Marine biology labs, schools, fish farms and boatyards want to look under water without hiring a diver. They need a tethered underwater camera vehicle that one person can carry, lower from a jetty and steer from a screen. It must look up at a ship's bottom and down at the bed, turn on the spot without losing the horizon, and come up by itself if its power fails, in fresh or sea water. Sand, salt and knocks are normal. Users charge it without opening it.

It is sold from a catalogue by a small marine-instrument maker working in plastics and small metal parts. Tooling must pay back within two years, and one person with hand tools assembles each vehicle.

It takes the maker's stock tether: 100 m long, 4.5 mm thick, with an M14 x 1 ring nut on its plug and a matching M12 x 1 bulkhead socket. The surface unit supplies 18 V for charging, a 12 V wake signal and one data pair.

| Target | Value |
|---|---|
| Volume | 3,000 a year |
| Depth | 100 m (10 bar), IP68 |
| Size, plug fitted | at most 450 x 340 x 160 mm |
| Mass in air | at most 4.5 kg |
| Battery | 11.1 V, at most 100 Wh (air travel) |
| Running time | 4 h at a mean of 25 W |
| Charging | within 8 h |
| Speed ahead | 1 m/s |
| View | 4K, aimed 45 degrees up and down |
| Light | at least 2,500 lm |
| Roll in a turn on the spot, rated thrust | at most 15 degrees |
| Pull on the plug | 400 N along the socket, 250 N upward, 100 N sideways |
| Power lost | rises in fresh and sea water |
| Factory cost | 450 dollars |

**Design reasoning**

**1. What the water asks for**

At 100 m every dry surface carries 1.0 MPa. The vehicle must float by only some tens of grams, so mass and displacement have to match closely. The hardest handling case is the tether: 400 N when the vehicle is hauled aboard full of water, 250 N upward when it is pulled off a snag.

**2. A small dry hull in a flooded shell**

Making the whole outer body dry loses at once. At the permitted plan and a mean thickness of only 60 mm it displaces 0.45 x 0.34 x 0.06 = 9 L, so it must weigh 9 kg to dive. I flood the outer shell and keep only battery, boards, camera and LEDs dry.

A tube is the natural pressure hull. But a lift thruster at each end of it cuts the camera and lamps off from the boards, and each then needs its own sealed wet lead. I choose a flat box, 194 x 140 x 75.5 mm outside its walls. The front lift thruster's duct runs through it as a tunnel, and camera and lamps pass hollow necks through its bow, so their leads stay dry.

Flat walls need ribs. A bare 4 mm floor, 132 mm wide inside, would see 0.5 x 1.0 x (132/4)² = 545 MPa. Between ribs 22 mm apart, 19.6 mm is free, which gives 12 MPa. Pillars on a bulkhead prop the lid. The hull is 40% glass-filled PPS, which is stiff and takes up no water. The cost aim decides this: a hull milled from aluminium would need long machining on every piece, while two moulds spread over 6,000 vehicles do not.

**3. Four fixed thrusters, and no moving camera**

Two side pods, 224 mm apart, drive ahead and turn. One lift thruster would raise and lower the vehicle but not aim it, and a tilting camera would need a dome and a drive. Two lift thrusters, 176 mm apart, tilt the whole vehicle. Its righting moment is 40 N x 5 mm = 0.2 N m, so 45 degrees takes 0.14 N m, or 0.8 N at each thruster. Each gives about 6 N through its slots (estimate).

All four use the same potted 450 rpm/V motor with a propeller directly on its shaft:

- At 0.021 N m/A, the rated 0.10 N m takes 4.7 A and the peak of 0.16 N m takes 7.5 A. The controller cuts at 8 A.
- A pod with open ends would give about 12 N ahead and 10 N astern. Its guards block a fifth of the outlet and a sixth of the intake, and take about a fifth of the thrust: 9.6 N and 8 N are left (estimates).
- The propeller is 56.4 mm across and runs 0.8 mm from the pod's duct.
- Water flows through the motor. Two stainless 684 bearings carry a 4 mm shaft.

The controller stops the propellers when it senses air, but not under water, and an open pod would let in a child's whole hand. So fixed guards keep even a child's finger off the blades. Rings on six spokes, moulded into the pods' liners, leave gaps of 5.5 mm at the outlet, 25 mm behind the blades, and of 7.3 mm at the intake, 64 mm ahead of them. Under each lift thruster are 26 slots, at most 5.6 mm wide; 14 slots would leave 11 mm.

**4. Keeping the horizon level in a turn**

With one pod ahead and one astern, both propellers twist the body the same way: 2 x 0.10 = 0.2 N m, which equals the whole righting moment. Moving foam up gains little, because the room under the deck is already full of it and the ballast already lies on the floor.

So I remove the torque. Eight guide vanes stand round each pod's motor and curl 3.5 mm aside. Ahead, they swirl the water against the propeller; astern, they take its swirl out. I estimate that 0.035 N m is left, and 0.035/0.2 is a roll of 10 degrees.

**5. Floating by 50 grams**

Nine blocks of rigid closed-cell foam fill the shell's free room, and stainless plates lie on its floor. Builds scatter by about 65 g, so each vehicle is trimmed in a tank. Steel weights of 8 g, worth 7 g in water, lie behind two hatches in the belly: usually five a side. Sea water lifts 4.12 L by a further 103 g, and 14 more weights take back 98 g.

**6. Camera and lamps**

The camera looks through toughened glass 5 mm thick. Even resting only on its outer land it sees 1.2 x 1.0 x (17.25/5)² = 14 MPa. Two LEDs of 1,400 lm sit in aluminium housings that the sea cools. A thermistor on each LED's board folds its current back in air.

**7. Power, and no live pin in the sea**

Nine 18650 cells give 11.1 V and 9 Ah, or 100 Wh. The vehicle is on only while the surface unit feeds the wake core, so no pin of the open socket is live and pulling the tether stops all drives. The charger gives 2 A and its timer ends at 6.6 h.

Five leads enter the lid through turned penetrators. In each, the lead is stripped to solder-filled cores and set in resin, so water in a damaged lead stops there. The 13 mm bores pass the leads' plugs, so a thruster can be changed without cutting a lead. An aluminium cup in the lid cools the main board; a bent aluminium bridge leads the video processor's heat to the camera housing.

**8. The tether's pull**

The socket leans aft at 20 degrees above level in a glass-filled nylon hood. Three 3.5 mm screws on wide washers hold the hood to the deck, and ribs under the deck spread the load. Two screw posts tie the ribs to the lower shell.

**Making it at 3,000 a year**

- Shells, deck and lower tail: moulded PC-ABS, 2.6 mm thick, parted on one level seam so that the openings for pods, lamps and camera lie half in each shell.
- Duct liners (ABS), mounts and propellers (glass-filled nylon): moulded. Liners and lamp surrounds are even about the seam, so one tool serves both sides.
- Housings, rings, penetrators and motor parts: turned aluminium, hard anodised. Shafts: stainless steel, ground at the bearing seats.
- Strap, heat bridge and ballast: laser-cut, bent where needed. Only the trim weights, 30,000 a year, with the extra ones for the sea on top, justify a stamping die.
- Bought: motor windings and magnets, bearings, seals, battery, camera module, LEDs, video board, modem, depth sensor, relief valve, socket, tether and charging lead.

**Assembly and service**

1. Build each thruster with its potted lead; pot the socket in its hood. Pass the socket's lead through the deck, then join deck, hood, grilles and upper shell.
2. Fit penetrators, heat spreader, main board and compass board to the lid; battery, video board, modem, camera and lamps to the base.
3. Plug the leads while the lid is raised 80 mm, close it with 16 M3 screws and test the hull under vacuum and pressure. Then lower the front thruster into its tunnel.
4. Screw the lower tail to the lower shell. Lay in foam and ballast, then the pods, the hull and the rear thruster.
5. Lay the joined deck and upper shell on, and screw them from below.
6. Trim in the tank through the hatches.

**Check against the brief**

- Depth and IP68: to be tested, at 12.5 bar. I estimate 135 MPa of compression at the middle pillar's foot at 10 bar, so 169 in the test; the PPS breaks at 190.
- Size: met, about 399 x 304 x 144 mm with the plug, of 450 x 340 x 160.
- Mass: met, 3.9 kg nominal, about 4.1 kg with leads and loaded boards, and 4.2 kg when weighted for the sea, of 4.5.
- Battery: met, 11.1 V and 99.9 Wh, of 100.
- Running time: missed with a cold or aged pack; by how much is to be tested. The nominal capacity gives 99.9/25 = 4.0 h, with no reserve for ageing, cold or losses. Both lamps at full take 18 W and the electronics 5 W, so a 25 W mean needs the lamps dimmed for much of the dive. The brief allows no larger pack, so I ask the buyer: will a shorter dive or a lower mean do?
- Charging: not met through the tether. 9 Ah at 2 A takes 4.5 h plus the taper, and the timer stops it at 6.6 h. But the charger needs 18 V at 1.7 A at the socket, the surface unit supplies no more than 18 V, and the voltage lost in 100 m of tether is not yet known. So a 2 m charging lead with the tether's plug and cores comes with each vehicle. It loses a fiftieth as much, yet leaves a little under 18 V: the charger must accept that, and the charge is to be tested on it. The lead isn't in the model yet.
- Speed: to be tested. Through their guards the pods give about 19 N standing still; the body's drag at 1 m/s should be under 10 N, plus the tether's. Each metre of tether across the flow adds 0.5 x 1,000 x 1.2 x 0.0045 = 2.7 N, so beyond about 3 m the speed is missed. The pods must be stronger, or the buyer must say how much tether counts.
- View: 4K met at the camera; 45 degrees of tilt to be tested.
- Light: met at the LEDs, 2,800 lm of 2,500; what leaves the windows is to be tested, but I expect too little: only a tenth may be lost, and the black lamp rings cut off the beam's edge. They must be wider, or the LEDs brighter.
- Roll: to be tested, with the guards in place; estimated 10 degrees.
- Rising without power: met near the surface, where each vehicle is trimmed in the tank to 50 g of lift. About 20 g should remain at 100 m, to be tested. The 14 weights for the sea must come out again for fresh water, or the vehicle sinks.
- Tether pulls: 400 N missed by my estimate; all to be tested, with little margin. At 250 N upward I expect 48 MPa in the corners of the deck's ribs, where PC-ABS yields at 55, and the rims of the hood's pockets may yield first. The upper shell's front lugs may begin to yield near 370 N, short of the 400 N. These lugs and rims must be thicker; by how much has to be worked out, and the skin may show sink marks. Lasting pulls should stay under about 140 N; the flooded vehicle weighs about 60 N.
- Volume and cost: not costed. The moulded hull, the shared left and right pieces and the four like motors serve both. The 450 dollars, the tooling's payback in two years and one person's assembly with hand tools have to be worked out before release.
- Sand, salt and knocks: to be tested, above all on bearings, anodising and shells.
- Stock tether: met, with the M14 x 1 plug and M12 x 1 socket as drawn.

One weakness stays open. The flat body rights itself weakly: 1 N sideways on the tether, 85 mm up, heels it by about 23 degrees, and in a turn 0.2 N already uses up the 15 degrees allowed. The tether must pull lower, or the centres of mass and buoyancy must lie further apart.

The model below still lacks the thicker lugs and rims, and every other change called for above. I won't release it until each is made or the buyer has waived the need for it.

design.py (build123d, millimetres) builds the pieces and their assembly, and ends with product, the parts list, where each made piece names the folder of its shop programs. Its other words: bodies: what moves as one, the first standing still; joins: how the copies of a body hold; joints: a tree, each at 0 in the pose drawn; cables: drawn only; order: each copy with the way it comes from, and how far; show: about six seconds of the product at work; yearly: how many are made in a year; spec: the ratings, loads, sizes and flows of such a product; drives: what moves each axis; balances: it walks, flies, swims or balances. Part 1 of 4:

FILE: design.py
"""Tethered underwater camera vehicle with four thrusters, rated to 100 m.

Pieces are drawn in the vehicle's frame: X forward, Y to port, Z up from the seam of the shells.
The flooded shell holds a dry pressure hull, which carries camera, lamps, battery and boards.
"""
import functools
import math
from bisect import bisect
from itertools import accumulate

from build123d import *


# ---------------------------------------------------------------- skin
SEAM = 52  # height of the seam over the floor
WALL = 2.6
GAP = 0.2  # between mouldings
UNDER = 4  # the skin's lofts run so far past the seam
DRAFT = 0.6  # degrees, on bosses, ribs and bores
# Body sections: x, half width, shoulder width, shoulder height, crown height, dip between them, fullness
BODY = [
    (-198, 14, 8, 3, 3, 0, 2),
    (-196, 40, 20, 7, 7, 0, 2),
    (-191, 68, 24, 9, 9, 0, 2),
    (-181, 94, 22, 10, 10, 0, 2),
    (-167, 117, 18, 10, 11, 0, 2),
    (-151, 134, 16, 10, 13, 1, 2),
    (-135, 144, 16, 10, 19, 2, 2),
    (-120, 149, 16, 9, 30, 1, 2),
    (-107, 151, 18, 10, 37, -4, 2),
    (-97, 152, 30, 24, 40, -3, 2),
    (-89, 152, 45, 46, 42, 2, 2),
    (-79, 152, 46, 46, 44, 3, 2),
    (-60, 152, 46, 47, 46, 3, 2),
    (-35, 152, 46, 48, 47, 2, 2),
    (-10, 151, 46, 48, 47, 2, 2),
    (12, 150, 46, 48, 48, 2, 2),
    (27, 149, 45, 48, 48, 2, 2),
    (37, 136, 38, 47, 48, 1, 2.2),
    (47, 116, 32, 45, 48, 0, 2.4),
    (60, 102, 34, 44, 48, 0, 2.4),
    (78, 96, 38, 44, 48, 0, 2.5),
    (100, 93, 40, 44, 48, 0, 2.6),
    (125, 91, 40, 43, 47, 0, 2.6),
    (150, 88, 40, 39, 44, 0, 2.6),
    (172, 83, 38, 32, 38, 0, 2.6),
    (190, 75, 34, 25, 30, 0, 2.6),
    (206, 64, 30, 17, 22, 0, 2.6),
]
NOSE = [(201, 0), (200, 22), (197, 38), (190, 58), (178, 77), (162, 95)]  # plan of the window band
# Side bar sections: outer edge x, y; inner edge x, y; half height
BAR = [(165, 70, 120, 70, 12), (164, 87, 120, 84, 12), (156, 103, 117, 96, 11), (139, 118, 108, 107, 11), (116, 131, 95, 116, 10),
       (90, 139, 78, 123, 10), (64, 145, 58, 130, 9), (44, 149, 42, 138, 9), (31, 151, 31, 142, 9), (19, 152, 19, 143, 9), (8, 148, 8, 142, 7)]
# Opening between pod and tail wing: x, y on the seam; how far the wall leans in x and y
SCOOP = [(-89, 143, 0.1, 0.03), (-89, 128, 0.1, 0), (-90, 108, 0.12, 0), (-96, 87, 0.25, -0.1), (-110, 74, 0.2, -0.2), (-129, 69, 0, -0.5),
         (-147, 70, -0.9, -0.8), (-150, 90, -1.5, 0.2), (-139, 113, -1.3, 0.8), (-123, 129, -0.8, 1.1), (-105, 138, -0.2, 0.7), (-92, 144, 0.05, 0.15)]
SCOOP_BLEND = 2.5  # round its rim
POD_Y = 112  # pod thrusters, either side of the centre line
FRONT_X, REAR_X = 64, -112  # lift thrusters
FRONT_TOP, REAR_TOP = 53, 51  # faces of the deck grilles
FRONT_MOUND = [(41, FRONT_TOP), (45, 51.5), (50, 48), (56, 43)]  # radius, height
REAR_MOUND = [(41, REAR_TOP), (44, 45), (48, 32), (54, 19), (64, 8)]
KEEL_MOUND = [(34, SEAM), (41, 47), (47, 33), (54, 19), (64, 8)]
BAR_BLEND, BAND_BLEND, MOUND_BLEND = 5, 4, 10  # where the side bars, the window band and the rear thruster's mound meet the body
POD_END = -74  # where the white shells meet the black tail
DECK_R, DECK_WAIST, DECK_CORNER = 53, 58, 14  # nose radius, half width aft, radius of the white tongues
KEEL_R = 51  # the lower shell's tongue under the rear thruster
VENT = 2.2  # flooding holes
VENT_PITCH = 9
NOSE_VENTS = [(98, 15), (108, 11), (118, 7)]  # radius about the front thruster, count
NOSE_VENT_PITCH = 6
RING_VENTS, RING_VENT_R = 24, 46.5
GRILLE_R, GRILLE_DEPTH, GRILLE_SLOTS = 40, 6.5, 26
GRILLE_SLOT_R, GRILLE_SLAT = (22, 33), 1.3
KEEL_SLOTS = (10, 28.5, 26, 1.3)  # under the lift thrusters, too narrow for a finger: radii, count, web
GRILLE_SCREW_R, GRILLE_SCREWS = 36.5, (60, 180, 300)
LEDGE, BELLMOUTH = 2, (32.5, 14)  # under a grille; the rear duct flares to this radius over this height

# ---------------------------------------------------------------- shell screws
BOSS, PILOT, CLEAR = 6.4, 2.3, 3.2  # for 2.9 tapping screws
SMALL_BOSS, SMALL_PILOT, SMALL_CLEAR = 5, 1.8, 2.5  # for 2.2 tapping screws
WELL, WELL_FLOOR = 6.2, 2.8
SHELL_SCREWS = [(189, 30.5, 24.6), (136, 104, 7.4), (92, 128, 7.3)]  # x, y, depth of the pilot hole
WING_SCREWS = [(-138, 129, 7.3), (-166, 88, 7.4), (-182, 30, 7.4)]
DECK_SCREWS = [(-79.2, 20.3, 20)]  # under the plug: they tie the deck's ribs to the keel; their posts are cored from under the grille
REAR_LUG = (-81, 80, 32)  # x, y, height of its face
FRONT_LUG = (110, 12, 41.5)
SADDLES = (-7, -30.1)  # ribs that cradle the pod ducts and take their thrust
FORK = (3.85, 5.45, 34.5)  # ribs on either side of a mount's ear, which take the motor's torque: inner face, outer face, tip
SEAM_TABS = [(-55, 149), (5, 147.4)]  # x, outer face: they keep the pods' seam in line

# ---------------------------------------------------------------- tether socket
HOOD_Z, HOOD_RIM = 48.5, 1  # the plinth on the deck; the radius round the hood's face
HOOD_WALL, HOOD_FACE, HOOD_KNEE = 2.8, 4.2, 1.5  # its wall, its face, and the radius between them
HOOD = [(-44, 15.5, 28), (-32, 15.5, 27), (-20, 15.5, 24), (-8, 14.5, 20), (4, 12, 13), (13, 8, 7), (18, 3, 2)]  # x, half width, height
HOOD_SCREWS = [(-19, 10.2, 19), (-19, -10.2, 19), (7, 0, 13)]  # x, y, length of a 3.5 tapping screw
HOOD_BOSS, HOOD_PILOT, HOOD_CLEAR, HOOD_KEY = 7.5, 2.8, 3.8, 1.5  # the bosses stand so far into the deck
HOOD_PAD, HOOD_WASHER = 43, (3.7, 11, 0.8)  # under the deck: the face that the washers bear on; bore, outside, thickness
HOOD_WAY = (-8, 18)  # x and size of the hole that the socket's penetrator passes
HOOD_RIBS, HOOD_TIES = [(17.5, 15), (22.8, -3), (28.1, 14)], (-50, HOOD_SCREWS[0][0], -5)  # under the deck: y, and x where a rib begins to run out; x of the ties between them
HOOD_BEAM = (-26.5, 39)  # across, behind the hood's screws: x, lower edge
HOOD_RIB, HOOD_RIB_Z, RUN_OUT, SKIRT_Z = 2.2, 36, (12, 5), 41  # thickness, lower edge, run and rise; lower edge of the skirt round the front grille
# 250 N upward on the plug stress the hood to 60 MPa (soaked, it bears 80) and the deck's ribs to 37, or 48 in their corners (they bear 55).
SOCKET_AT, SOCKET_LEAN, SOCKET_D = (-32, 0, 61), 20, 12  # middle of the hood's face; degrees above level; M12 x 1
SOCKET_STEM, SOCKET_WASHER, SOCKET_NUT = 11, (13, 20, 2), (15, 3)  # length; bore, outside, thickness; flats, height
SOCKET_BEND, SOCKET_DROP, RESIN_Z = -24, -4, HOOD_Z + 0.5  # its lead turns down at this place on the axis, and reaches the lid at this x; the level of the resin

# ---------------------------------------------------------------- camera and lamps
PORT_R, PORT_FACE = 21.3, 200  # camera surround
CAMERA_NECK, CAMERA_FLAT, CAMERA_BORE, CAMERA_SEAT, CAMERA_END = 18, 8.2, 28, 184, 195.5  # neck M18 x 1; its flat keeps the horizon level
CAMERA_RING = 40  # M40 x 1
GLASS_D, GLASS_T, GLASS_SEAL_R = 37, 5, 16.25
SENSOR_X, SENSOR_T, SENSOR_SCREW_R = 158.4, 1.6, 9.8  # back of the camera's board
LAMP_Y = 59
LAMP_OVAL, LAMP_OVAL_X = (42, 76.7, 15.8), 169  # inner edge, outer edge, half height; where they hold
LAMP_NECK, LAMP_D, LAMP_RING = 10, 28, 24  # neck M10 x 1, ring M24 x 1
LED_X, LAMP_SEAT, LAMP_FACE = 157.5, 163, 173  # in water the beam spreads 26 degrees up and down, and 32 to each side
LAMP_WINDOW_D, LAMP_WINDOW_T, SURROUND_WALL = 21, 4, 1.5

# ---------------------------------------------------------------- thrusters
DUCT_R, DUCT_WALL = 29, 2.2
PROP_R, PROP_PITCH, BLADES = 28.2, 48, 3
BLADE = [(4.5, 4, 2.4), (11, 6.5, 2.2), (17, 10.5, 1.9), (23, 12, 1.6), (29, 8, 1.3)]  # radius, half width, thickness
POD_MOTOR_X = -13  # the motors' mounting faces
MOUNT_HUB, MOUNT_SEAT, MOUNT_EAR_R, MOUNT_EAR = 3, 6, 37.5, 3  # along the shaft from the motor's face
VANES, VANE_TURN, VANE_T = 8, 15, (1.5, 1)  # guide vanes of a pod's mount: count; degrees from an ear to the first; thickness fore and aft
VANE_KNEE, VANE_END, VANE_CURL = 12, 26, 3.5  # along the shaft, where they begin to curl and where they end; how far they curl aside
VANE_LEAN, VANE_TAPER = 1, 3  # degrees of draft, on their straight part and on their free edges
MOTOR_HOLES = [(8, 0), (-8, 0), (0, 9.5), (0, -9.5)]  # M3 at 16 and 19 mm, the standard face of 22xx motors
MOTOR_D, MOTOR_FLANGE, MOTOR_POST, MOTOR_POST_D, MOTOR_SHOULDER_D = 28, 6.5, 23, 11, 12.4
STATOR_Z, STATOR_L, STATOR_D, MAGNET_D = 8, 14, 22.4, 26.4
BELL_Z = (7.5, 24, 26)  # rim, floor, shoulder
SHAFT_D, SHAFT_FLAT, SHAFT_Z = 4, 1.55, (-2.9, 41.6, 48)  # end, shoulder, tip of the M3 thread
CLIP_Z, SHAFT_PRESS, SHAFT_COLLAR = -1.7, 4.03, 4.9  # groove for the clip; the knurled land under the bell; the collar that the bell is pressed against
BELL_DRAINS = (4, 4, 9.3)  # they let brine and grit out of the bell's floor: count, size, radius
BEARING_D, BEARING_W, BEARING_Z = 9, 4, (0, 19)  # 684
PROP_Z, PROP_HUB_L, PROP_HUB_D = 30, 12, 12.4
SPINNER_L = 16
LEAD_D, LEAD_Z = 3, 3.8  # three-core motor lead, and its height over the motor's face
LEAD_CHANNEL = (9, 4, LEAD_Z - 1.7)  # in the motor's base: radius of its inner end, width, floor
LEAD_END, LEAD_BOOT = LEAD_CHANNEL[0] + 0.2, (5.2, 22)  # the radius where the lead ends in its resin; the resin's boot: size, radius of its tip
REAR_SEAT = 12  # top of the rear lift duct
REAR_COLLAR = REAR_SEAT + MOUNT_SEAT + MOUNT_HUB + 0.4  # where the deck carries it on
THROAT_X, INTAKE_YAW, INTAKE_FLARE, INTAKE_TIP = 25, 10, 1, 100
OUTLET_THROAT = -80
GUARD_BAR, INTAKE_GUARD, OUTLET_GUARD = (1.2, 1.1, 3.5), (12.6, 21.1), (9.4, 16, 22.6)  # they keep fingers out of the pods: thickness fore and aft, depth; radii of the rings

# ---------------------------------------------------------------- pressure hull
# At 100 m its lid and floor sink by 0.25 mm, with 50 MPa of tension at the spreader's boss, and 135 MPa of compression at the middle pillar's foot.
HULL_AFT, HULL_FORE, HULL_Y, HULL_CORNER = -62, 132, 70, 17
HULL_FLOOR, HULL_SPLIT, HULL_TOP, HULL_WALL, BILGE = -40.5, 18, 35, 4, 15.6
FLANGE, FLANGE_T, SCREW_LINE, LID_INSET = 9.5, 4.4, 5.3, 1.8
RIB, RIB_DEPTH, RIB_Y, END_RIB_Z = 2.4, 9, (-44, -22, 0, 22, 44), 13  # the outer ribs end so far over the floor
FRAMES, BULKHEAD_X = (-45, -31, -11, 3, 41, 64, 87, 108), 18
PILLARS = [(0, 14, 0.8), (44, 8, 0), (-44, 8, 0)]  # they prop the lid on the bulkhead: y, length, extra thickness a side
LID_RIB_DEPTH, LID_RIB_Y, LID_FRAMES = 11, range(-44, 45, 11), (BULKHEAD_X, FRONT_X, 118)  # the deep ribs span the main board
BULKHEAD_TOP, BAY_RIB_Y, STOP_Y = 6, 11, 33  # leads cross the bulkhead; more ribs under the battery; its stops stand between the ribs
HAUNCH, FRAME_Y, KNEE, TONGUE, CEILING = 9, 60, 6, 3, HULL_TOP - HULL_WALL
TUNNEL_WALL, SPIGOT_R, COLLAR_WALL = 4.7, 32, 3.5  # the base's tunnel reaches the ceiling, and seals radially in a collar of the lid
CAMERA_PAD, CAMERA_BOSS, LAMP_BOSS = 127.3, HULL_FORE + FLANGE, 148  # the face inside the bow; the faces that camera and lamps seat on
HULL_FEET = [(108, 22), (-31, 44)]  # for screws through the lower shell
INSERT_D, INSERT_BOSS = 4, 10  # M3 heat-set inserts; on the sea's side they sit in blind bosses
LID_SCREWS = [(x, HULL_Y + SCREW_LINE) for x in (-44, -4, 36, 77, 118)] + [(HULL_AFT - SCREW_LINE, y) for y in (17, 50)] + [(HULL_FORE + SCREW_LINE, 32)]
# Grooves for O-rings: width and depth for 1.5 and 2.5 mm cord; 20 to 24% squeeze, 75% full
GROOVE, BIG_GROOVE = (2, 1.2), (3.4, 1.9)
RIM_SEAL = -0.7  # middle of the rim's groove, from the wall's outer face
CAMERA_SEAL_R, LAMP_SEAL_R, STEM_SEAL_R = 12, 8.25, 7.25
GLANDS = [(40, 51), (40, -51), (80, 53), (80, -53), (104, -27)]  # lead penetrators in the lid: port, starboard, front and rear thruster, tether
GLAND_D, GLAND_BOSS, GLAND_PLAY = 13, 19, 0.05  # their bores are reamed H8, and pass the leads' plugs
DEPTH_SENSOR, RELIEF_VALVE = (102, 49), (102, -49)
STEM_D, STEM_L, STEM_HEAD = 10, 19, (18, 5, 16)  # both are M10 x 1; the head's size, height and flats
SPREADER_X, SPREADER_BOSS = -21, 21  # it sits in a penetrator's bore
CELL_D, BATTERY_X, BATTERY_L = 18.6, -20, 70
BATTERY_Z = HULL_FLOOR + HULL_WALL + RIB_DEPTH
BATTERY_W, BATTERY_H = 5 * CELL_D, CELL_D * (1 + math.sin(math.radians(60)))
STRAP_W, STRAP_T, STRAP_LEG, STRAP_SCREW = 12, 1, 46.7, 55
CUSHION = (2, 1.35)  # foam under the strap: free, squeezed
BOARD_X, BOARD_Y, BOARD_Z, BOARD_T = (-54, 12), 60, 11.5, 1.6
BOARD_CORNER, BOARD_HOLE = 2, 3.7  # at depth the posts move 0.3 in their holes
BOARD_SCREWS = [(-49.5, 55), (-8, 41.5)]
MOTOR_PLUGS_Y, BATTERY_PLUG = (51, -51, 32, -32), (-28, 52.5)  # mouths of the sockets
HARNESS_X, GH_PITCH = 11.2, 1.25  # JST GH sockets; each takes leads of the lid or of the base, never both
TETHER_PLUG, SENSOR_PLUG, LAMP_PLUGS_Y, LAMP_POLES = (-7.5, 7), (8.8, 5), (19, -19), 4  # over the board: y, poles; the 3.3 V bus has a spare pole, so that its plugs fit no lamp's socket
VIDEO_PLUG, THERMISTOR_PLUG = (-52, 8), (-36, -54.5)  # under it: y, poles; x, y
MOTOR_PINS_X, PHASE_PITCH, POLES_X, POLE_PITCH, PIN_HOLE = BOARD_X[1] - 14.2, 3.5, BATTERY_PLUG[0] - 13.15, 5, 1.9  # Amass MR30PW and XT30PW sockets
PAD = (2, 1.6)  # the gap pads: free, squeezed
MODULE_Z = BATTERY_Z + 4  # video and modem boards
VIDEO_SCREWS, MODEM_SCREWS = [(114, 44), (114, -44)], [(34, 44), (94, 44)]
COMPASS_X, COMPASS_Y, COMPASS_Z = (106, 124), (5, 39), 20.5  # the compass board hangs face down in the bow, where 15 A in pack and speed controllers turn the heading by 2 degrees
COMPASS_SCREWS, COMPASS_HOLE = [(LID_FRAMES[2], 9), (LID_FRAMES[2], 21)], 2.5
COMPASS_PLUGS_X, COMPASS_PLUGS_Y = 106.8, (18, 33)  # mouths of the sockets for the main board and the depth sensor
PROCESSOR = (106, 119, -22, -10, 1.2)  # on the video board: x0, x1, y0, y1, height
BRIDGE_T, BRIDGE_R, BRIDGE_Y = 2, 13, (-25, -8)  # heat bridge: sheet; radius round the camera's neck; edges of its foot

# ---------------------------------------------------------------- buoyancy and trim
# With 1.13 L of skinned closed-cell foam, leads and loaded boards it weighs 4.07 kg and displaces 4.12 L. Without its trim weights it has 120 g of reserve, and builds scatter by 65 g.
# Each vehicle is trimmed in the tank, in steps of 7 g and from outside, to rise with 50 g when dead; 20 g of that are left at 100 m, where foam and hull have shrunk.
# For the sea, 14 more weights go into the bays. It lies level, with its centre of buoyancy 5 mm over its centre of mass.
FOAM_DENSITY, FOAM_GAP = 0.24, 0.15  # g/cm3 with its skin; glue line
TAIL_FOAM = [(-33, 81), (-33, 147), (-80, 147), (-100, 138), (-150, 80), (-175, 80), (-189, 44), (-191, 1), (-145, 1), (-142, 15), (-132, 27), (-118, 33), (-118, 43), (-73, 43), (-73, 81)]
KEEL_FOAM = [(-191, 1), (-189, 44), (-175, 80), (-73, 80), (-73, 28), (-92, 28), (-100, 33), (-106, 34), (-106, 43), (-118, 43), (-118, 33), (-132, 27), (-142, 15), (-145, 1)]
KEEL_FOAM_DEPTH = 24  # below this, foam would lift the keel
DECK_FOAM = [(-41, 30.3), (20, 30.3), (20, 54), (0, 59), (-39, 59), (-39, 80), (-66, 80), (-66, 72), (-72, 72), (-72, 42.5), (-112, 42.5)]
STERN_RING, REAR_WAY = (32.4, 42.5, 39.5), -34  # the deck's block runs on round the rear duct: radii, top; y of the rear thruster's lead
FORE_FOAM = [(125, 22), (113.5, 22), (113.5, 60), (90, 60), (88, 63), (70, 63), (70, 54), (50, 48), (50, 61), (30, 61), (-5, 72), (-5, 134), (22, 134), (46, 100), (142.3, 100)]
NOSE_FOAM = [(183.5, 36), (171, 36), (171, 78.5), (143, 80)]
FORE_SKIRT = (112, 13)  # the fore block hangs down beside the hull's flange: as far forward as x, to z
SIDE_FOAM = [(-45, 0), (115, 0), (115, 14), (62, 15), (46, 10.4), (-5, 10.4), (-7, 8), (-14, 8), (-16, 10.4), (-45, 10.4)]  # x, and how far out from the hull's side
SIDE_FOAM_Z = (-25, 8)
BALLAST = [(-43, 65), (-10, 65), (-10, 86.5), (-32, 86.5), (-32, 116), (-60, 116), (-60, 88), (-43, 78)]  # plan of the port plate
WEIGHT_T, WEIGHT_Z, WEIGHT_POSTS = 6, 42.4, [(-20, 76), (-44, 103)]  # thickness; underside, below the seam
KEEL_PLATE = [(-8, 68), (46, 68), (62, 50), (84, 41), (101, 34)]  # under the hull, round the front duct and between the trim bays
KEEL_PLATE_T, KEEL_PLATE_Z, KEEL_PADS = 2.5, 43.1, [(12, 56), (48, 48), (94, 27)]  # thickness; underside, below the seam; what it lies on
BOW_WEIGHT, BOW_PADS_Y = (137, 11, 102), 32  # it levels the vehicle: x, width, length; what it lies on
BOW_WEIGHT_Z = WEIGHT_T + GAP - HULL_FLOOR - END_RIB_Z  # underside, below the seam
TRIM_AT, TRIM_BAY, TRIM_ROOF, TRIM_WALL = (16.5, 86), (38, 31, 6), 32, 1.6  # a bay in each side of the belly: length, width, corner; its roof, below the seam
HATCH_Z, HATCH_T, HATCH_PEG = 46.4, 1.8, 8.8  # its face, below the seam; the peg that the weights lie on
TRIM_RING = (8.4, 16, 1.5)  # a rubber washer, stretched over the peg, keeps them down: bore, outside, thickness
TRIM_T, TRIM_PLAY, TRIM_HOLE, TRIM_COUNT = 1, 0.5, 9.5, 5  # so many weights a side in fresh water; a full bay holds 12, without the washer


# ================================================================ helpers
def both(points):
    """Each point, and its twin on the other side of the centre line."""
    return [(p[0], side * p[1], *p[2:]) for p in points for side in (1, -1)]


def polar(r, angle, x=0):
    return x + r * math.cos(math.radians(angle)), r * math.sin(math.radians(angle))


def rod(d, z0, z1, x=0, y=0, draft=0.0):
    """Upright, d across at z0; with draft it grows toward z1."""
    plane = Plane((x, y, z0), x_dir=(0.6, 0.8, 0), z_dir=(0, 0, z1 - z0))
    if not draft:
        return Solid.make_cylinder(d / 2, abs(z1 - z0), plane)
    return Solid.make_cone(d / 2, d / 2 + abs(z1 - z0) * math.tan(math.radians(draft)), abs(z1 - z0), plane)


def slab(x0, x1, y0, y1, z0, z1, draft=0.0):
    """A block, of this plan at z0; with draft it grows toward z1."""
    (x0, x1), (y0, y1), more = sorted((x0, x1)), sorted((y0, y1)), abs(z1 - z0) * math.tan(math.radians(draft))
    if not draft:
        return Solid.make_box(x1 - x0, y1 - y0, abs(z1 - z0), Plane((x0, y0, min(z0, z1))))
    rims = [Wire.make_polygon([(x0 - m, y0 - m, z), (x1 + m, y0 - m, z), (x1 + m, y1 + m, z), (x0 - m, y1 + m, z)]) for z, m in ((z0, 0), (z1, more))]
    return Solid.make_loft(rims, ruled=True)


def turned(profile):
    """A solid of revolution about Z from (radius, z) corners."""
    with BuildPart() as part:
        with BuildSketch(Plane.XZ):
            with BuildLine():
                Polyline(*profile, close=True)
            make_face()
        revolve(axis=Axis.Z)
    return part.part


def pair(shape):
    return [shape, shape.mirror(Plane.XZ)]


# ================================================================ the skin
def faired(rows, count):
    """Sections at even steps on the smooth curves that the rows of control points guide, closer toward the ends."""
    for _ in range(5):
        middles = [[(p + q) / 2 for p, q in zip(a, b)] for a, b in zip(rows, rows[1:])]
        eased = [[(p + 6 * q + r) / 8 for p, q, r in zip(a, b, c)] for a, b, c in zip(rows, rows[1:], rows[2:])]
        rows = [rows[0], *(row for two in zip(middles, [*eased, rows[-1]]) for row in two)]
    run = [0, *accumulate(sum(math.dist(p, q) for p, q in zip(a, b)) for a, b in zip(rows, rows[1:]))]
    steps = [run[-1] * (k / count - math.sin(2 * math.pi * k / count) / 9) for k in range(count)]
    spots = [(i := bisect(run, s) - 1, (s - run[i]) / (run[i + 1] - run[i])) for s in steps]
    return [[p + (q - p) * t for p, q in zip(rows[i], rows[i + 1])] for i, t in spots] + [rows[-1]]


def quarter(a, h, n):
    """Control points from under the seam to the top of a shoulder, a wide and h high; n: 2 round, 3 full."""
    arc = [(1.02 * a * math.cos(t) ** (2 / n), 1.02 * h * math.sin(t) ** (2 / n)) for t in (math.pi / 8, math.pi / 4, 3 * math.pi / 8)]
    return [(a + 0.15, -UNDER), (a - 0.003 * h, 0.1 * h), *((min(y, a - 0.05 * z), z) for y, z in arc), (0, 1.02 * h)]


def inset(net, wall):
    """The net of arches moved inward by the wall; its feet reach 1 further down, and its ends stay flat."""
    moved = []
    for i, row in enumerate(net):
        fore, aft, new = net[min(i + 1, len(net) - 1)], net[max(i - 1, 0)], []
        for j, p in enumerate(row):
            inward = (fore[j] - aft[j]).cross(row[min(j + 1, len(row) - 1)] - row[max(j - 1, 0)]).normalized()
            q = p + inward * wall
            new.append(Vector(q.X, q.Y, -UNDER - 1 if j in (0, len(row) - 1) else q.Z))
        moved.append(new)
    for row, point in ((moved[0], len(net[0]) // 2), (moved[-1], 0)):
        square = Plane(row[point], z_dir=(row[-1] - row[0]).cross(Vector(0, 0, 1)))
        row[:] = [p.project_to_plane(square) for p in row]
    return moved


def arched(net):
    """The loft through a net's arches."""
    knots = [0] * 3 + list(range(len(net[0]) - 2)) + [len(net[0]) - 3] * 3
    return Solid.make_loft([Wire([Edge.make_bspline(row, knots, 3), Edge.make_line(row[-1], row[0])]) for row in net])


@functools.cache
def body_net():
    net = []
    for x, w, a, shoulder, crown, dip, n in BODY:
        flat = w - a
        fall = min(2 * max(crown - shoulder, 0) / flat, 0.1)
        half = [(flat + y, z - fall * y * max(z, 0) / shoulder) for y, z in quarter(a, shoulder, n)]
        half += [(f * flat, crown + (shoulder - crown) * f * f - dip * share) for f, share in ((0.8, 0.8), (0.56, 1), (0.28, 0.2))]
        net.append([Vector(x, y, z) for y, z in half] + [Vector(x, 0, crown)] + [Vector(x, -y, z) for y, z in half[::-1]])
    return faired(net, 72)


@functools.cache
def body(wall=0):
    """The upper half of the body from tail to nose; with a wall, the room in it."""
    if not wall:
        return arched(body_net())
    return arched(inset([row for row in body_net() if row[0].X > BODY[0][0] + 1.5], wall))


@functools.cache
def side_bar(wall=0):
    net = []
    for x_out, y_out, x_in, y_in, h in BAR:
        middle, out = Vector(x_out + x_in, y_out + y_in) / 2, Vector(x_out - x_in, y_out - y_in) / 2
        half = quarter(out.length - wall, h - wall, 2.3)
        half[0] = (half[0][0], -UNDER + 0.5 - wall)
        net.append([middle + out.normalized() * y + (0, 0, z) for y, z in half + [(-y, z) for y, z in half[-2::-1]]])
    if wall:
        net[0] = [p - (0, 4, 0) for p in net[0]]
        net[-1] = [p - (3, 2, 0) for p in net[-1]]
    return arched(faired(net, 20))


@functools.cache
def scoop(wall=0):
    """What is cut out behind the port pod; with a wall, grown by it."""
    net = []
    for z in (-8, -6, -4, -2, 0, 2, 4, 6, 9, 12, 16, 21, 27, 33, 39, 45, 50, 54, 56):
        lean = math.hypot(z, 8) - 8 + 0.2 * z
        rate = z / math.hypot(z, 8) + 0.2
        row = [Vector(x + dx * lean, y + dy * lean, z) for x, y, dx, dy in SCOOP]
        out = [(row[(j + 1) % len(row)] - row[j - 1]).cross(Vector(0, 0, -1)).normalized() for j in range(len(row))]
        net.append([p + way * 1.04 * wall * math.hypot(1, rate * way.dot(Vector(*s[2:]))) for p, way, s in zip(row, out, SCOOP)])
    return Solid.make_loft([Wire([Edge.make_bspline(row, list(range(len(row) + 1)), 3, periodic=True)]) for row in net])


@functools.cache
def behind_band(wall=0):
    """All that lies behind the window band, which leans back from the seam."""
    with BuildPart() as part:
        for z in (-UNDER - 3, 60):
            with BuildSketch(Plane.XY.offset(z)):
                with BuildLine():
                    band = [(x - 0.03 * z - wall * math.hypot(1, y / 100), y) for x, y in NOSE]
                    Spline(*[(x, -y) for x, y in band[:0:-1]], *band)
                    x, y = band[-1]
                    Polyline((x, y), (x, 170), (-210, 170), (-210, -170), (x, -170), (x, -y))
                make_face()
        loft(ruled=True)
    return part.part


def mound(profile, x, wall=0, top=None):
    """The swelling round a lift thruster; with a wall, the room in it, up to top."""
    curve = Edge.make_spline([(r, 0, z) for r, z in profile])
    points = [curve @ t - (curve % t).cross(Vector(0, 1, 0)) * wall for t in (0, 0.2, 0.4, 0.6, 0.8, 1)]
    points = [(p.X, p.Z) for p in points]
    with BuildPart() as part:
        with BuildSketch(Plane.XZ):
            with BuildLine():
                Spline(*points)
                Polyline(points[-1], (0, points[-1][1] - 1), (0, points[0][1]), points[0])
            make_face()
        revolve(axis=Axis.Z)
        if top:
            split(bisect_by=Plane.XY.offset(top), keep=Keep.BOTTOM)
    return part.part.rotate(Axis.Z, 7).translate((x, 0, 0))


def black_zone(lower, less=0):
    """The plan of the deck, or of the lower tail, with drafted sides: the black piece lies on the white one."""
    with BuildPart() as part:
        for z in (-UNDER - 3, 60):
            more = (z - 45) * math.tan(math.radians(1)) - less
            end = POD_END + more
            with BuildSketch(Plane.XY.offset(z)) as plan:
                with BuildLine():
                    if lower:
                        r = KEEL_R - more
                        Polyline((REAR_X, r), (end, r), (end, 170), (-215, 170), (-215, -170), (end, -170), (end, -r), (REAR_X, -r))
                        ThreePointArc((REAR_X, -r), (REAR_X - r, 0), (REAR_X, r))
                    else:
                        r, waist = DECK_R + more, DECK_WAIST + more
                        Polyline((FRONT_X, r), (end, waist), (end, 170), (-215, 170), (-215, -170), (end, -170), (end, -waist), (FRONT_X, -r))
                        ThreePointArc((FRONT_X, -r), (FRONT_X + r, 0), (FRONT_X, r))
                make_face()
                corners = [v for v in plan.vertices() if abs(v.X - end) < 0.01 and abs(v.Y) < 100]
                fillet(corners, DECK_CORNER + (more if lower else -more))
        loft(ruled=True)
    return part.part


def intake_cone(wall, end, start=None):
    """The port intake about the pod's axis: straight from start to its throat, then it turns outward and widens."""
    rims = []
    for x in (THROAT_X, end) if start is None else (start, THROAT_X, end):
        run = max(x - THROAT_X, 0)
        plane = Plane((x, run * math.tan(math.radians(INTAKE_YAW)), 0), x_dir=(0, 0.6, -0.8), z_dir=(1, 0, 0))
        rims.append(Wire.make_circle(DUCT_R + wall + run * math.tan(math.radians(INTAKE_FLARE)), plane))
    return Solid.make_loft(rims, ruled=True)


def pod_rod(r0, r1, x0, x1, y=0):
    """Along the pod's axis."""
    plane = Plane((x0, y, 0), x_dir=(0, 0.6, -0.8), z_dir=(x1 - x0, 0, 0))
    return Solid.make_cone(r0, r1, abs(x1 - x0), plane) if r0 != r1 else Solid.make_cylinder(r0, abs(x1 - x0), plane)


def lamp_funnel(wall, start, end=204):
    """The port lamp's recess: round at the lamp, oval at the band. wall: how far inside the surround's outer face."""
    inner, outer, high = LAMP_OVAL
    with BuildPart() as part:
        for x in (start, end):
            run = x - LAMP_OVAL_X
            y0, y1, h = inner - 0.23 * run + wall, outer + 0.025 * run - wall, high + 0.02 * run - wall
            with BuildSketch(Plane.YZ.offset(x)):
                with Locations(((y0 + y1) / 2, 0)):
                    SlotOverall(y1 - y0, 2 * h)
        loft(ruled=True)
    return part.part


def with_bars(wall=0):
    """The body with its side bars and its window band, all blended; with a wall, the room in them."""
    with BuildPart() as part:
        add([body(wall), *pair(side_bar(wall))])
        split(bisect_by=Plane.XY.offset(2 - UNDER - bool(wall)))
        fillet([edge for edge in part.edges() if (edge @ 0.5).Z > 0 and abs((edge @ 0.5).Y) > BAR[0][1]], BAR_BLEND + wall)
        add(behind_band(wall), mode=Mode.INTERSECT)
        if not wall:
            fillet([edge for edge in part.edges() if (edge @ 0.5).Z > 0 and (edge @ 0.5).X > BAR[0][0]], BAND_BLEND)
    return part.part


def with_rear_mound():
    with BuildPart() as part:
        add(body())
        add(mound(REAR_MOUND, REAR_X))
        fillet([edge for edge in part.edges(Select.NEW) if (edge @ 0.5).Z > 0], MOUND_BLEND)
    return part.part


def trim_plan(out, z):
    """The outline of a trim bay about its middle, so far outside it, at z."""
    length, width, corner = TRIM_BAY
    with BuildSketch(Plane.XY.offset(z)) as plan:
        RectangleRounded(length + 2 * out, width + 2 * out, corner + out)
    return plan.sketch


def trim_bays(wall=0):
    """Open toward the skin."""
    with BuildPart() as part:
        loft([trim_plan(wall + rise * math.tan(math.radians(1)), TRIM_ROOF - wall + rise) for rise in (0, 25)], ruled=True)
    return [part.part.translate(at) for at in both([TRIM_AT])]


def deck_wells(foot, wall=0):
    """For the deck's screws: they share a wall with the rear duct. With a wall, their outsides.."""
    (x, y, _), half = DECK_SCREWS[0], WELL / 2 + wall
    with BuildPart() as part:
        add(slab(DUCT_R + WALL - wall, math.hypot(x - REAR_X, y) + half, -half, half, foot, 60, DRAFT))
        fillet([edge for edge in part.edges() if edge.length > 50 and (edge.center().X > DUCT_R + WALL or not wall)], half - 1)
    return pair(part.part.rotate(Axis.Z, math.degrees(math.atan2(y, x - REAR_X))).translate((REAR_X, 0, 0)))


def screw_boss(x, y, depth, foot=0):
    """Stands from the foot up into the skin, and takes a 2.9 tapping screw."""
    return rod(BOSS, foot, 60, x, y, DRAFT) - rod(PILOT, foot, foot + depth, x, y, -DRAFT * (depth < 10))


def lug_plate(lug, way, under, top, more=0):
    """The plan of a lug, from its screw toward the shell that carries it."""
    x, y, _ = lug
    return slab(x - way * (4 + more), x + way * (11 + more), y - 4.5 - more, y + 4.5 + more, top, under, DRAFT * (not more))


@functools.cache
def white_forms(lower):
    """The outside of a white shell, seam down, and all that is hollowed out of it."""
    lugs = both([REAR_LUG] if lower else [REAR_LUG, FRONT_LUG])
    with BuildPart() as outer:
        add(with_bars())
        if lower:
            add(mound(KEEL_MOUND, REAR_X))
        add(black_zone(lower), mode=Mode.SUBTRACT)
        add([lug_plate(lug, 1, -UNDER + 1, lug[2]) for lug in lugs])
        if lower:
            add([rod(WELL, WELL_FLOOR, 60, x, y, DRAFT) for x, y, _ in both(SHELL_SCREWS)] + deck_wells(WELL_FLOOR), mode=Mode.SUBTRACT)
            add([rod(WELL, -HULL_FLOOR + WALL, 60, x, y, DRAFT) for x, y in both(HULL_FEET)], mode=Mode.SUBTRACT)
            add(trim_bays(), mode=Mode.SUBTRACT)
            add([rod(INSERT_D, TRIM_ROOF - 5, TRIM_ROOF, x, y) for x, y in both([TRIM_AT])], mode=Mode.SUBTRACT)
    with BuildPart() as hollow:
        add(with_bars(WALL))
        if lower:
            add(mound(KEEL_MOUND, REAR_X, WALL, SEAM - WALL))
        # lugs for the black pieces, each on a riser
        for x, y, z in lugs:
            add(lug_plate((x, y, z), 1, z - WALL, 60, 1.5) & slab(-200, x + 11, -200, 200, 0, 70), mode=Mode.SUBTRACT)
        # cradles for the pod ducts
        for x in SADDLES:
            cradle = slab(x - 0.7, x + 0.7, POD_Y - 24, POD_Y + 24, 18, 60, DRAFT) - pod_rod(*[cradle_radius(x) + 0.05] * 2, x - 5, x + 5, POD_Y)
            add(pair(cradle), mode=Mode.SUBTRACT)
        for side in (1, -1):
            add(pair(slab(*SADDLES, POD_Y + side * FORK[0], POD_Y + side * FORK[1], FORK[2], 60, DRAFT)), mode=Mode.SUBTRACT)
        if lower:
            add([rod(WELL + 3.2, -UNDER - 4, 60, x, y, DRAFT) for x, y, _ in both(SHELL_SCREWS)] + deck_wells(-UNDER - 4, 1.6), mode=Mode.SUBTRACT)
            add([rod(WELL + 4, -HULL_FLOOR, 60, x, y, DRAFT) for x, y in both(HULL_FEET)], mode=Mode.SUBTRACT)
            add(rod(2 * DUCT_R + 4, -HULL_FLOOR + GAP, 60, FRONT_X, 0, 1) - rod(2 * DUCT_R, 30, 61, FRONT_X), mode=Mode.SUBTRACT)
            add(rear_duct(), mode=Mode.SUBTRACT)
            add([block for x, y in SEAM_TABS for block in pair(slab(x - 4, x + 4, y - 1.6, 160, -UNDER - 4, 60, DRAFT))], mode=Mode.SUBTRACT)
            for x, y in both(WEIGHT_POSTS):
                add([screw_boss(x, y, 6, WEIGHT_Z - WEIGHT_T + 0.6), rod(BOSS + 4, WEIGHT_Z, 60, x, y, 1)], mode=Mode.SUBTRACT)
            add([rod(BOSS + 2, KEEL_PLATE_Z, 60, x, y, 1) for x, y in both(KEEL_PADS)], mode=Mode.SUBTRACT)
            add(pair(slab(BOW_WEIGHT[0] - 4, BOW_WEIGHT[0] + 4, BOW_PADS_Y - 0.8, BOW_PADS_Y + 0.8, BOW_WEIGHT_Z, 60, DRAFT)), mode=Mode.SUBTRACT)
            add(trim_bays(TRIM_WALL) + [rod(2 * INSERT_D, TRIM_ROOF - 6.5, TRIM_ROOF, x, y, 1) for x, y in both([TRIM_AT])], mode=Mode.SUBTRACT)
            holes = [rod(CLEAR, -UNDER - 5, WELL_FLOOR + 1, x, y) for x, y, _ in both(SHELL_SCREWS + DECK_SCREWS)]
            holes += [rod(VENT, TRIM_ROOF - 3, TRIM_ROOF + 1, x + dx, y) for x, y in both([TRIM_AT]) for dx in (15, -15)]  # no air stays in the bays
            holes += [rod(3.4, 30, 60, x, y) for x, y in both(HULL_FEET)]
            holes += [rod(VENT, 36, 60, *polar(40, 360 * (k + 0.5) / RING_VENTS, REAR_X)) for k in range(RING_VENTS) if abs(k - 11.5) < 9]
            holes += [slots(*KEEL_SLOTS, 40, 60).translate((x, 0, 0)) for x in (FRONT_X, REAR_X)]
            holes += [slab(x - 1.5, x + 1.5, -22, 22, 40, 60) for x in (-27, -21)]  # drain slots
        else:
            add([screw_boss(*screw) for screw in both(SHELL_SCREWS)], mode=Mode.SUBTRACT)
            field = [(-38 + VENT_PITCH * k + 3 * row, 66 + VENT_PITCH * row) for row in range(4) for k in range(7) if (row, k) not in ((0, 6), (3, 6))]
            arcs = [polar(r, math.degrees(NOSE_VENT_PITCH * (k - (count - 1) / 2) / r), FRONT_X) for r, count in NOSE_VENTS for k in range(count)]
            holes = [rod(VENT, 25, 60, x, y) for x, y in both(field) + arcs]
        add(holes + [rod(CLEAR, z - 6, z + 1, x, y) for x, y, z in lugs])
        # intakes, lamp windows and camera port, each half in either shell
        mouth = intake_cone(DUCT_WALL + GAP, INTAKE_TIP + GAP, 12).translate((0, POD_Y, 0))
        inside_bar = Solid.extrude(Face(Wire.make_polygon([(10, 75, -9), (10, 150, -9), (28, 147, -9), (35, 141, -9), (50, 127, -9), (80, 110, -9), (110, 98, -9), (110, 75, -9)])), (0, 0, 60))
        add(pair(mouth & inside_bar))
        add(pair(lamp_funnel(-GAP, LAMP_OVAL_X + 2)))
        add(pod_rod(PORT_R + GAP, PORT_R + GAP, 193, 205))
    return outer.part, hollow.part


def cradle_radius(x):
    """The outside of the pod's liners at x."""
    aft = POD_MOTOR_X - MOUNT_SEAT - x
    return DUCT_R + DUCT_WALL + (0.3 - aft * math.tan(math.radians(DRAFT)) if aft >= 0 else 0)


def slots(r0, r1, count, web, z0, z1):
    """A ring of radial slots between webs."""
    with BuildPart() as part:
        with BuildSketch(Plane.XY.offset(z0)):
            Circle(r1)
            Circle(r0, mode=Mode.SUBTRACT)
            with PolarLocations((r0 + r1) / 2, count, 180 / count):
                Rectangle(r1 - r0 + 2, web, mode=Mode.SUBTRACT)
        extrude(amount=z1 - z0)
    return part.part


@functools.cache
def rear_duct():
    """The rear lift duct with two bosses for its mount."""
    with BuildPart() as part:
        add(rod(2 * DUCT_R + 4.2, -REAR_SEAT, 60, REAR_X, 0, DRAFT))
        add([rod(BOSS - 0.8, -REAR_SEAT, 60, REAR_X, y, DRAFT) for y in (MOUNT_EAR_R, -MOUNT_EAR_R)])
        add(slab(REAR_X - 0.8, REAR_X + 0.8, -MOUNT_EAR_R, MOUNT_EAR_R, -REAR_SEAT, 60, DRAFT))
        add(rod(2 * DUCT_R + 0.6, -REAR_SEAT, 61, REAR_X, 0, -DRAFT), mode=Mode.SUBTRACT)
        add([rod(PILOT, -REAR_SEAT, 10, REAR_X, y) for y in (MOUNT_EAR_R, -MOUNT_EAR_R)], mode=Mode.SUBTRACT)
    return part.part


def bellmouth(wall, seat):
    """The top of the rear lift duct, which flares under its grille's slots."""
    mouth, flare = BELLMOUTH
    foot = [(0, REAR_COLLAR), (DUCT_R + wall, REAR_COLLAR)] if wall else [(0, seat - flare)]
    return turned([*foot, (DUCT_R + wall + 0.1, seat - flare), (mouth + wall, seat), (mouth + wall + 0.3, 60), (0, 60)]).translate((REAR_X, 0, 0))

def tether_frame(ledge):
    """Under the deck: the front grille's seat with its skirt, and the ribs that lead the tether's pull to it and to the rear duct.."""
    (inner, _), _, (outer, _) = HOOD_RIBS
    run, rise = RUN_OUT
    with BuildPart() as part:
        add(rod(2 * GRILLE_R + 4.2, SKIRT_Z, 60, FRONT_X, 0, 1))
        for y, x in HOOD_RIBS:
            blade = slab(REAR_X, x + 2 * run, y - HOOD_RIB / 2, y + HOOD_RIB / 2, HOOD_RIB_Z, 60, DRAFT)
            add(pair(blade.split(Plane((x, 0, HOOD_RIB_Z), z_dir=(-rise, 0, run)))))
        add([tie for x in HOOD_TIES for tie in pair(slab(x - HOOD_RIB / 2, x + HOOD_RIB / 2, inner, outer, HOOD_RIB_Z, 60, DRAFT))])
        add(slab(HOOD_BEAM[0] - HOOD_RIB / 2, HOOD_BEAM[0] + HOOD_RIB / 2, -outer, outer, HOOD_BEAM[1], 60, DRAFT))
        add(rod(2 * GRILLE_R, ledge, HOOD_RIB_Z, FRONT_X, 0, 1), mode=Mode.SUBTRACT)
    return part.part


@functools.cache
def black_forms(lower):
    """The outside of the deck or the lower tail, seam down, and all that is hollowed out of it."""
    lugs = both([REAR_LUG] if lower else [REAR_LUG, FRONT_LUG])
    seats = [] if lower else [(FRONT_X, FRONT_TOP - GRILLE_DEPTH), (REAR_X, REAR_TOP - GRILLE_DEPTH)]
    with BuildPart() as outer:
        add(body() + mound(KEEL_MOUND, REAR_X) if lower else with_rear_mound())
        add(slab(-210, POD_END + 20 if lower else FRONT_X + DECK_R + 6, -170, 170, -10, 70), mode=Mode.INTERSECT)
        add(pair(scoop()), mode=Mode.SUBTRACT)
        fillet([edge for edge in outer.edges(Select.NEW) if (edge @ 0.5).Z > 0], SCOOP_BLEND)
        if lower:
            add([rod(WELL, WELL_FLOOR, 60, x, y, DRAFT) for x, y, _ in both(WING_SCREWS)], mode=Mode.SUBTRACT)
        else:
            add(mound(FRONT_MOUND, FRONT_X))
            add(hood_plinth())
            add([rod(2 * (GRILLE_R + GAP), z, 60, x, 0, 1) for x, z in seats], mode=Mode.SUBTRACT)
            add([rod(HOOD_BOSS + 0.1, HOOD_Z - HOOD_KEY, 60, x, y, 1) for x, y, _ in HOOD_SCREWS], mode=Mode.SUBTRACT)
            add([rod(PILOT + 0.1, depth, 60, x, y, DRAFT) for x, y, depth in both(DECK_SCREWS)], mode=Mode.SUBTRACT)
            add([bellmouth(0, seats[1][1]), rod(2 * DUCT_R + 1, seats[0][1] - LEDGE - 0.5, seats[0][1] + 0.1, FRONT_X, 0, 50)], mode=Mode.SUBTRACT)
    with BuildPart() as hollow:
        add(body(WALL))
        if lower:
            add(mound(KEEL_MOUND, REAR_X, WALL, SEAM - WALL))
        else:
            add([mound(REAR_MOUND, REAR_X, WALL, seats[1][1] - LEDGE), mound(FRONT_MOUND, FRONT_X, WALL)])
        add(pair(scoop(WALL)), mode=Mode.SUBTRACT)
        add([screw_boss(x, y, 7.7, z) for x, y, z in lugs], mode=Mode.SUBTRACT)
        if lower:
            add([rod(WELL + 3.2, -UNDER - 4, 60, x, y, DRAFT) for x, y, _ in both(WING_SCREWS)], mode=Mode.SUBTRACT)
            holes = [rod(CLEAR, -UNDER - 5, WELL_FLOOR + 1, x, y) for x, y, _ in both(WING_SCREWS)]
        else:
            add([screw_boss(*screw) for screw in both(WING_SCREWS + DECK_SCREWS)], mode=Mode.SUBTRACT)
            add(tether_frame(seats[0][1] - LEDGE), mode=Mode.SUBTRACT)
            add(bellmouth(1.8, seats[1][1]), mode=Mode.SUBTRACT)
            add([rod(HOOD_WASHER[1] + 0.6, HOOD_PAD, 60, x, y, 1) for x, y, _ in HOOD_SCREWS], mode=Mode.SUBTRACT)  # pads for the hood's washers
            holes = [rod(2 * DUCT_R, seats[1][1] - BELLMOUTH[1] + 0.2, REAR_COLLAR - 1, REAR_X, 0, DRAFT)]
            holes += [rod(SMALL_CLEAR, 40, 60, *polar(GRILLE_SCREW_R, a, x)) for x, _ in seats for a in GRILLE_SCREWS]
            holes += [rod(VENT, 44, 60, *polar(RING_VENT_R, 360 * k / RING_VENTS, FRONT_X)) for k in range(2, RING_VENTS - 1) if abs(k - 12) > 1]
            holes += [rod(VENT - 0.4, 60, 22, *polar(RING_VENT_R, 360 * k / RING_VENTS, REAR_X), DRAFT) for k in range(4, RING_VENTS - 3)]
            holes += [rod(HOOD_CLEAR, 40, 60, x, y) for x, y, _ in HOOD_SCREWS] + [rod(HOOD_WAY[1], 60, 40, HOOD_WAY[0], 0, DRAFT)]
        add(holes)
        add(pair(pod_rod(*[cradle_radius(-84) + GAP] * 2, -80, -114, POD_Y) - slab(-130, -95, 128, 170, -20, 40)))
        add(slab(-205, 140, -165, 165, -6, 59) - black_zone(lower, GAP))
    return outer.part, hollow.part


def half_shell(outer, hollow):
    with BuildPart() as part:
        add(outer)
        add(hollow, mode=Mode.SUBTRACT)
        split(bisect_by=Plane.XY)
    return part.part


def make_upper_shell():
    return half_shell(*white_forms(False))


def past_seam():
    """What of the lower shell stands in the upper half."""
    return [rear_duct().split(Plane.XY, Keep.BOTTOM), *[tab for x, y in SEAM_TABS for tab in pair(slab(x - 3.8, x + 3.8, y - 1.4, y, 0, -3, -3))]]


def make_lower_shell():
    with BuildPart() as part:
        add(half_shell(*white_forms(True)))
        add(past_seam())
    return part.part


def make_deck():
    return half_shell(*black_forms(False))


def make_lower_tail():
    return half_shell(*black_forms(True))


def hood_plinth():
    with BuildPart() as part:
        with BuildSketch(Plane.XY.offset(HOOD_Z)):
            with BuildLine():
                Polyline((-16, 17), (-37, 17), (-37, -17), (-16, -17))
                EllipticalCenterArc((-16, 0), 35, 17, start_angle=-90, arc_size=180)
            make_face()
        extrude(amount=-3)
    return part.part


# ================================================================ deck fittings
def make_grille():
    """Face up at z = 0: a raised ring, radial slats and a closed centre."""
    inner, outer = GRILLE_SLOT_R
    with BuildPart() as part:
        add(turned([(0, -0.4), (inner - 1.5, -0.4), (inner - 1, 0), (outer, 0), (outer + 0.8, 0.6), (GRILLE_R - 1.1, 0.6), (GRILLE_R - 0.12, -0.2),
                    (GRILLE_R, -GRILLE_DEPTH), (GRILLE_R - 1.8, -GRILLE_DEPTH), (GRILLE_R - 1.9, -2), (0, -2.4)]))
        add(slots(inner, outer, GRILLE_SLOTS, GRILLE_SLAT, -4, 1), mode=Mode.SUBTRACT)
        for angle in GRILLE_SCREWS:
            add(rod(SMALL_BOSS, -GRILLE_DEPTH, -1.5, *polar(GRILLE_SCREW_R, angle), DRAFT))
            add(rod(SMALL_PILOT, -GRILLE_DEPTH, -1.3, *polar(GRILLE_SCREW_R, angle)), mode=Mode.SUBTRACT)
    return part.part


SOCKET_PLANE = Plane(SOCKET_AT, x_dir=(0, 1, 0), z_dir=(-math.cos(math.radians(SOCKET_LEAN)), 0, math.sin(math.radians(SOCKET_LEAN))))


def hood_form(wall=0):
    net = []
    for x, a, h in HOOD if not wall else HOOD[:-1]:
        half = quarter(a - wall, h - 1.15 * wall, 2.4)
        half[0] = (half[0][0], -UNDER - wall)
        net.append([Vector(x, y, HOOD_Z + z) for y, z in half + [(-y, z) for y, z in half[-2::-1]]])
    with BuildPart() as part:
        add(arched(faired(net, 14)))
        split(bisect_by=SOCKET_PLANE.offset(-HOOD_FACE * bool(wall)), keep=Keep.BOTTOM)
        face = part.faces().filter_by(SOCKET_PLANE)[0]
        fillet(face.edges().sort_by(SortBy.LENGTH)[-1], HOOD_KNEE if wall else HOOD_RIM)
    return part.part


@functools.cache
def hood_room():
    with BuildPart() as room:
        add(hood_form(HOOD_WALL))
        add([rod(HOOD_BOSS, HOOD_Z - HOOD_KEY, 80, x, y, DRAFT) for x, y, _ in HOOD_SCREWS], mode=Mode.SUBTRACT)
    return room.part


def socket_hood():
    """As moulded, before the socket's hole."""
    foot = HOOD_Z - HOOD_KEY
    with BuildPart() as part:
        add(hood_form())
        add([hood_room(), mound(FRONT_MOUND, FRONT_X).translate((0, 0, 0.1))], mode=Mode.SUBTRACT)
        split(bisect_by=Plane.XY.offset(HOOD_Z))
        add([rod(HOOD_BOSS - 0.1, foot, HOOD_Z, x, y, 1) for x, y, _ in HOOD_SCREWS])
        add([rod(HOOD_PILOT - 0.15, HOOD_PAD - HOOD_WASHER[2] + length + 0.6, foot, x, y, DRAFT) for x, y, length in HOOD_SCREWS], mode=Mode.SUBTRACT)
    return part.part


def make_socket_hood():
    with BuildPart() as part:
        add(socket_hood())
        add(SOCKET_PLANE * rod(SOCKET_D + 0.2, -HOOD_FACE - 1, 1), mode=Mode.SUBTRACT)
    return part.part


NUT_SEAT = Pos(0, 0, -HOOD_FACE - SOCKET_WASHER[2] - SOCKET_NUT[1]) * Rot(0, 0, 30)
SOCKET_LEAD = [SOCKET_PLANE.from_local_coords((0, 0, z)) for z in (-SOCKET_STEM, SOCKET_BEND)] + [Vector(SOCKET_DROP, 0, HULL_TOP + 2)]


def make_socket_potting():
    """Poured into the upturned hood: it buries the socket's stem, its solder cups, the bare cores and the jacket's end.."""
    with BuildPart() as lead:
        with BuildLine():
            FilletPolyline(*SOCKET_LEAD, radius=3 * LEAD_D)
        with BuildSketch(SOCKET_PLANE.offset(-SOCKET_STEM)):
            Circle(LEAD_D / 2)
        sweep()
    _, washer, thickness = SOCKET_WASHER
    buried = [rod(SOCKET_D, -SOCKET_STEM, 0), rod(washer, -HOOD_FACE - thickness, 0), NUT_SEAT * nut(SOCKET_D - 1, *SOCKET_NUT)]
    with BuildPart() as part:
        add(hood_room())
        split(bisect_by=Plane.XY.offset(RESIN_Z))
        split(bisect_by=Plane.YZ.offset(HOOD_SCREWS[2][0]), keep=Keep.BOTTOM)
        add([lead.part, *[SOCKET_PLANE * shape for shape in buried]], mode=Mode.SUBTRACT)
    return part.part


def make_tether_socket():
    """Bulkhead socket, M12 x 1 behind the face; in front, M14 x 1 for the plug."""
    with BuildPart() as part:
        add(turned([(0, -SOCKET_STEM), (SOCKET_D / 2, -SOCKET_STEM), (SOCKET_D / 2, 0), (11.5, 0), (12.2, 1), (12.2, 12), (11, 13.5), (9.5, 13.5), (9.5, 16), (8.6, 16), (8.6, 16.8), (9.5, 16.8), (9.5, 18), (7, 18), (7, 34), (5.5, 34), (5.5, 27), (0, 27)]))
        add([rod(2, 2, 11, *polar(12.7, 30 * k)) for k in range(12)], mode=Mode.SUBTRACT)
    return part.part


def make_tether_plug():
    with BuildPart() as part:
        add(turned([(0, 34), (7, 34), (7, 18), (9.6, 18), (10, 19), (10, 33), (8.4, 41), (7.6, 42), (7.6, 42.6), (8.6, 42.9), (8.6, 44.1), (7.6, 44.4), (7.6, 45), (10, 47), (10.6, 50), (10.6, 61), (9, 65.5), (5, 68), (0, 68)]))
        add([rod(2.4, 49, 63, *polar(11.2, 45 * k)) for k in range(8)], mode=Mode.SUBTRACT)
    return part.part


# ================================================================ pods
def mirrored_about_seam(half):
    return half.fuse(half.mirror(Plane.XY))


@functools.cache
def intake_outside():
    """The liner before its bore: a socket for the mount, and a mouth that lies flush with the skin."""
    ring = POD_MOTOR_X + MOUNT_HUB
    with BuildPart() as half:
        add(intake_cone(DUCT_WALL, INTAKE_TIP, ring))
        collar = DUCT_R + 2 * DUCT_WALL
        add([pod_rod(collar, collar, POD_MOTOR_X, ring + 1.5), pod_rod(collar, DUCT_R, ring + 1.5, ring + 2.5)])
        add(body().translate((0, -POD_Y, 0)), mode=Mode.INTERSECT)
        split(bisect_by=Plane.XY)
    return mirrored_about_seam(half.part)


def intake_bore(far):
    """The two cores: from the stern to the throat, and from the throat out through the mouth."""
    ring, socket = POD_MOTOR_X + MOUNT_HUB, DUCT_R + DUCT_WALL + 0.15
    return pod_rod(DUCT_R, DUCT_R + 0.35, THROAT_X, ring).fuse(pod_rod(socket, socket, ring, -far)), intake_cone(0, far).translate((0, 0.1, 0))


def finger_guard(throat, radii):
    """Rings on six spokes across a pod's duct, moulded in the aft core where it meets the other."""
    (fore, aft, deep), x, end = GUARD_BAR, throat - 0.2, DUCT_R + 0.7
    across = Plane((x, 0, 0), x_dir=(0, 1, 0), z_dir=(-1, 0, 0))
    rings = [pod_rod(r + fore / 2, r + aft / 2, x, x - deep) - pod_rod(r - fore / 2, r - aft / 2, x, x - deep) for r in radii]
    return [*rings, *[across * slab(-end, end, -aft / 2, aft / 2, deep, 0, DRAFT).rotate(Axis.Z, angle) for angle in (30, 90, 150)]]


def make_intake_liner():
    """Even about the seam, so that one piece serves both pods."""
    with BuildPart() as part:
        add(intake_outside())
        add(intake_bore(130), mode=Mode.SUBTRACT)
        add(finger_guard(THROAT_X, INTAKE_GUARD))
    return part.part


def make_outlet_liner():
    """The pod thruster's duct; its mouth lies flush with the tail's opening."""
    seat, end = POD_MOTOR_X - MOUNT_SEAT, -112
    throat = cradle_radius(OUTLET_THROAT) - DUCT_WALL
    with BuildPart() as half:
        add(pod_rod(cradle_radius(seat), cradle_radius(end), seat, end))
        along = Plane((seat, 0, MOUNT_EAR_R), x_dir=(0, 1, 0), z_dir=(-1, 0, 0))
        add([along * rod(BOSS, 0, 10, draft=-1), along * slab(-1, 1, 0, 8, 0, 10, -1)])
        add(along * rod(PILOT, 0, 8), mode=Mode.SUBTRACT)
        add([pod_rod(cradle_radius(seat) - DUCT_WALL, throat, seat, OUTLET_THROAT), pod_rod(throat, throat + 0.4, OUTLET_THROAT, end)], mode=Mode.SUBTRACT)
        add([scoop().translate((0, -POD_Y, 0)), slab(-130, -92, 16, 50, -40, 40)], mode=Mode.SUBTRACT)
        split(bisect_by=Plane.XY)
    with BuildPart() as part:
        add(mirrored_about_seam(half.part))
        add(finger_guard(OUTLET_THROAT, OUTLET_GUARD))
    return part.part


# ================================================================ thrusters: z runs from the motor's face toward the propeller
MOUNT_HUB_R, MOUNT_BORE_R = MOTOR_D / 2 + 0.5, DUCT_R + 0.1  # the bore at its wide end


def lead_notches(sides=(1, -1)):
    return [slab(DUCT_R - 1, DUCT_R + DUCT_WALL + 1, -1.8, 1.8, LEAD_Z - 1.8, MOUNT_SEAT + 1, 2).rotate(Axis.Z, 45 * side) for side in sides]
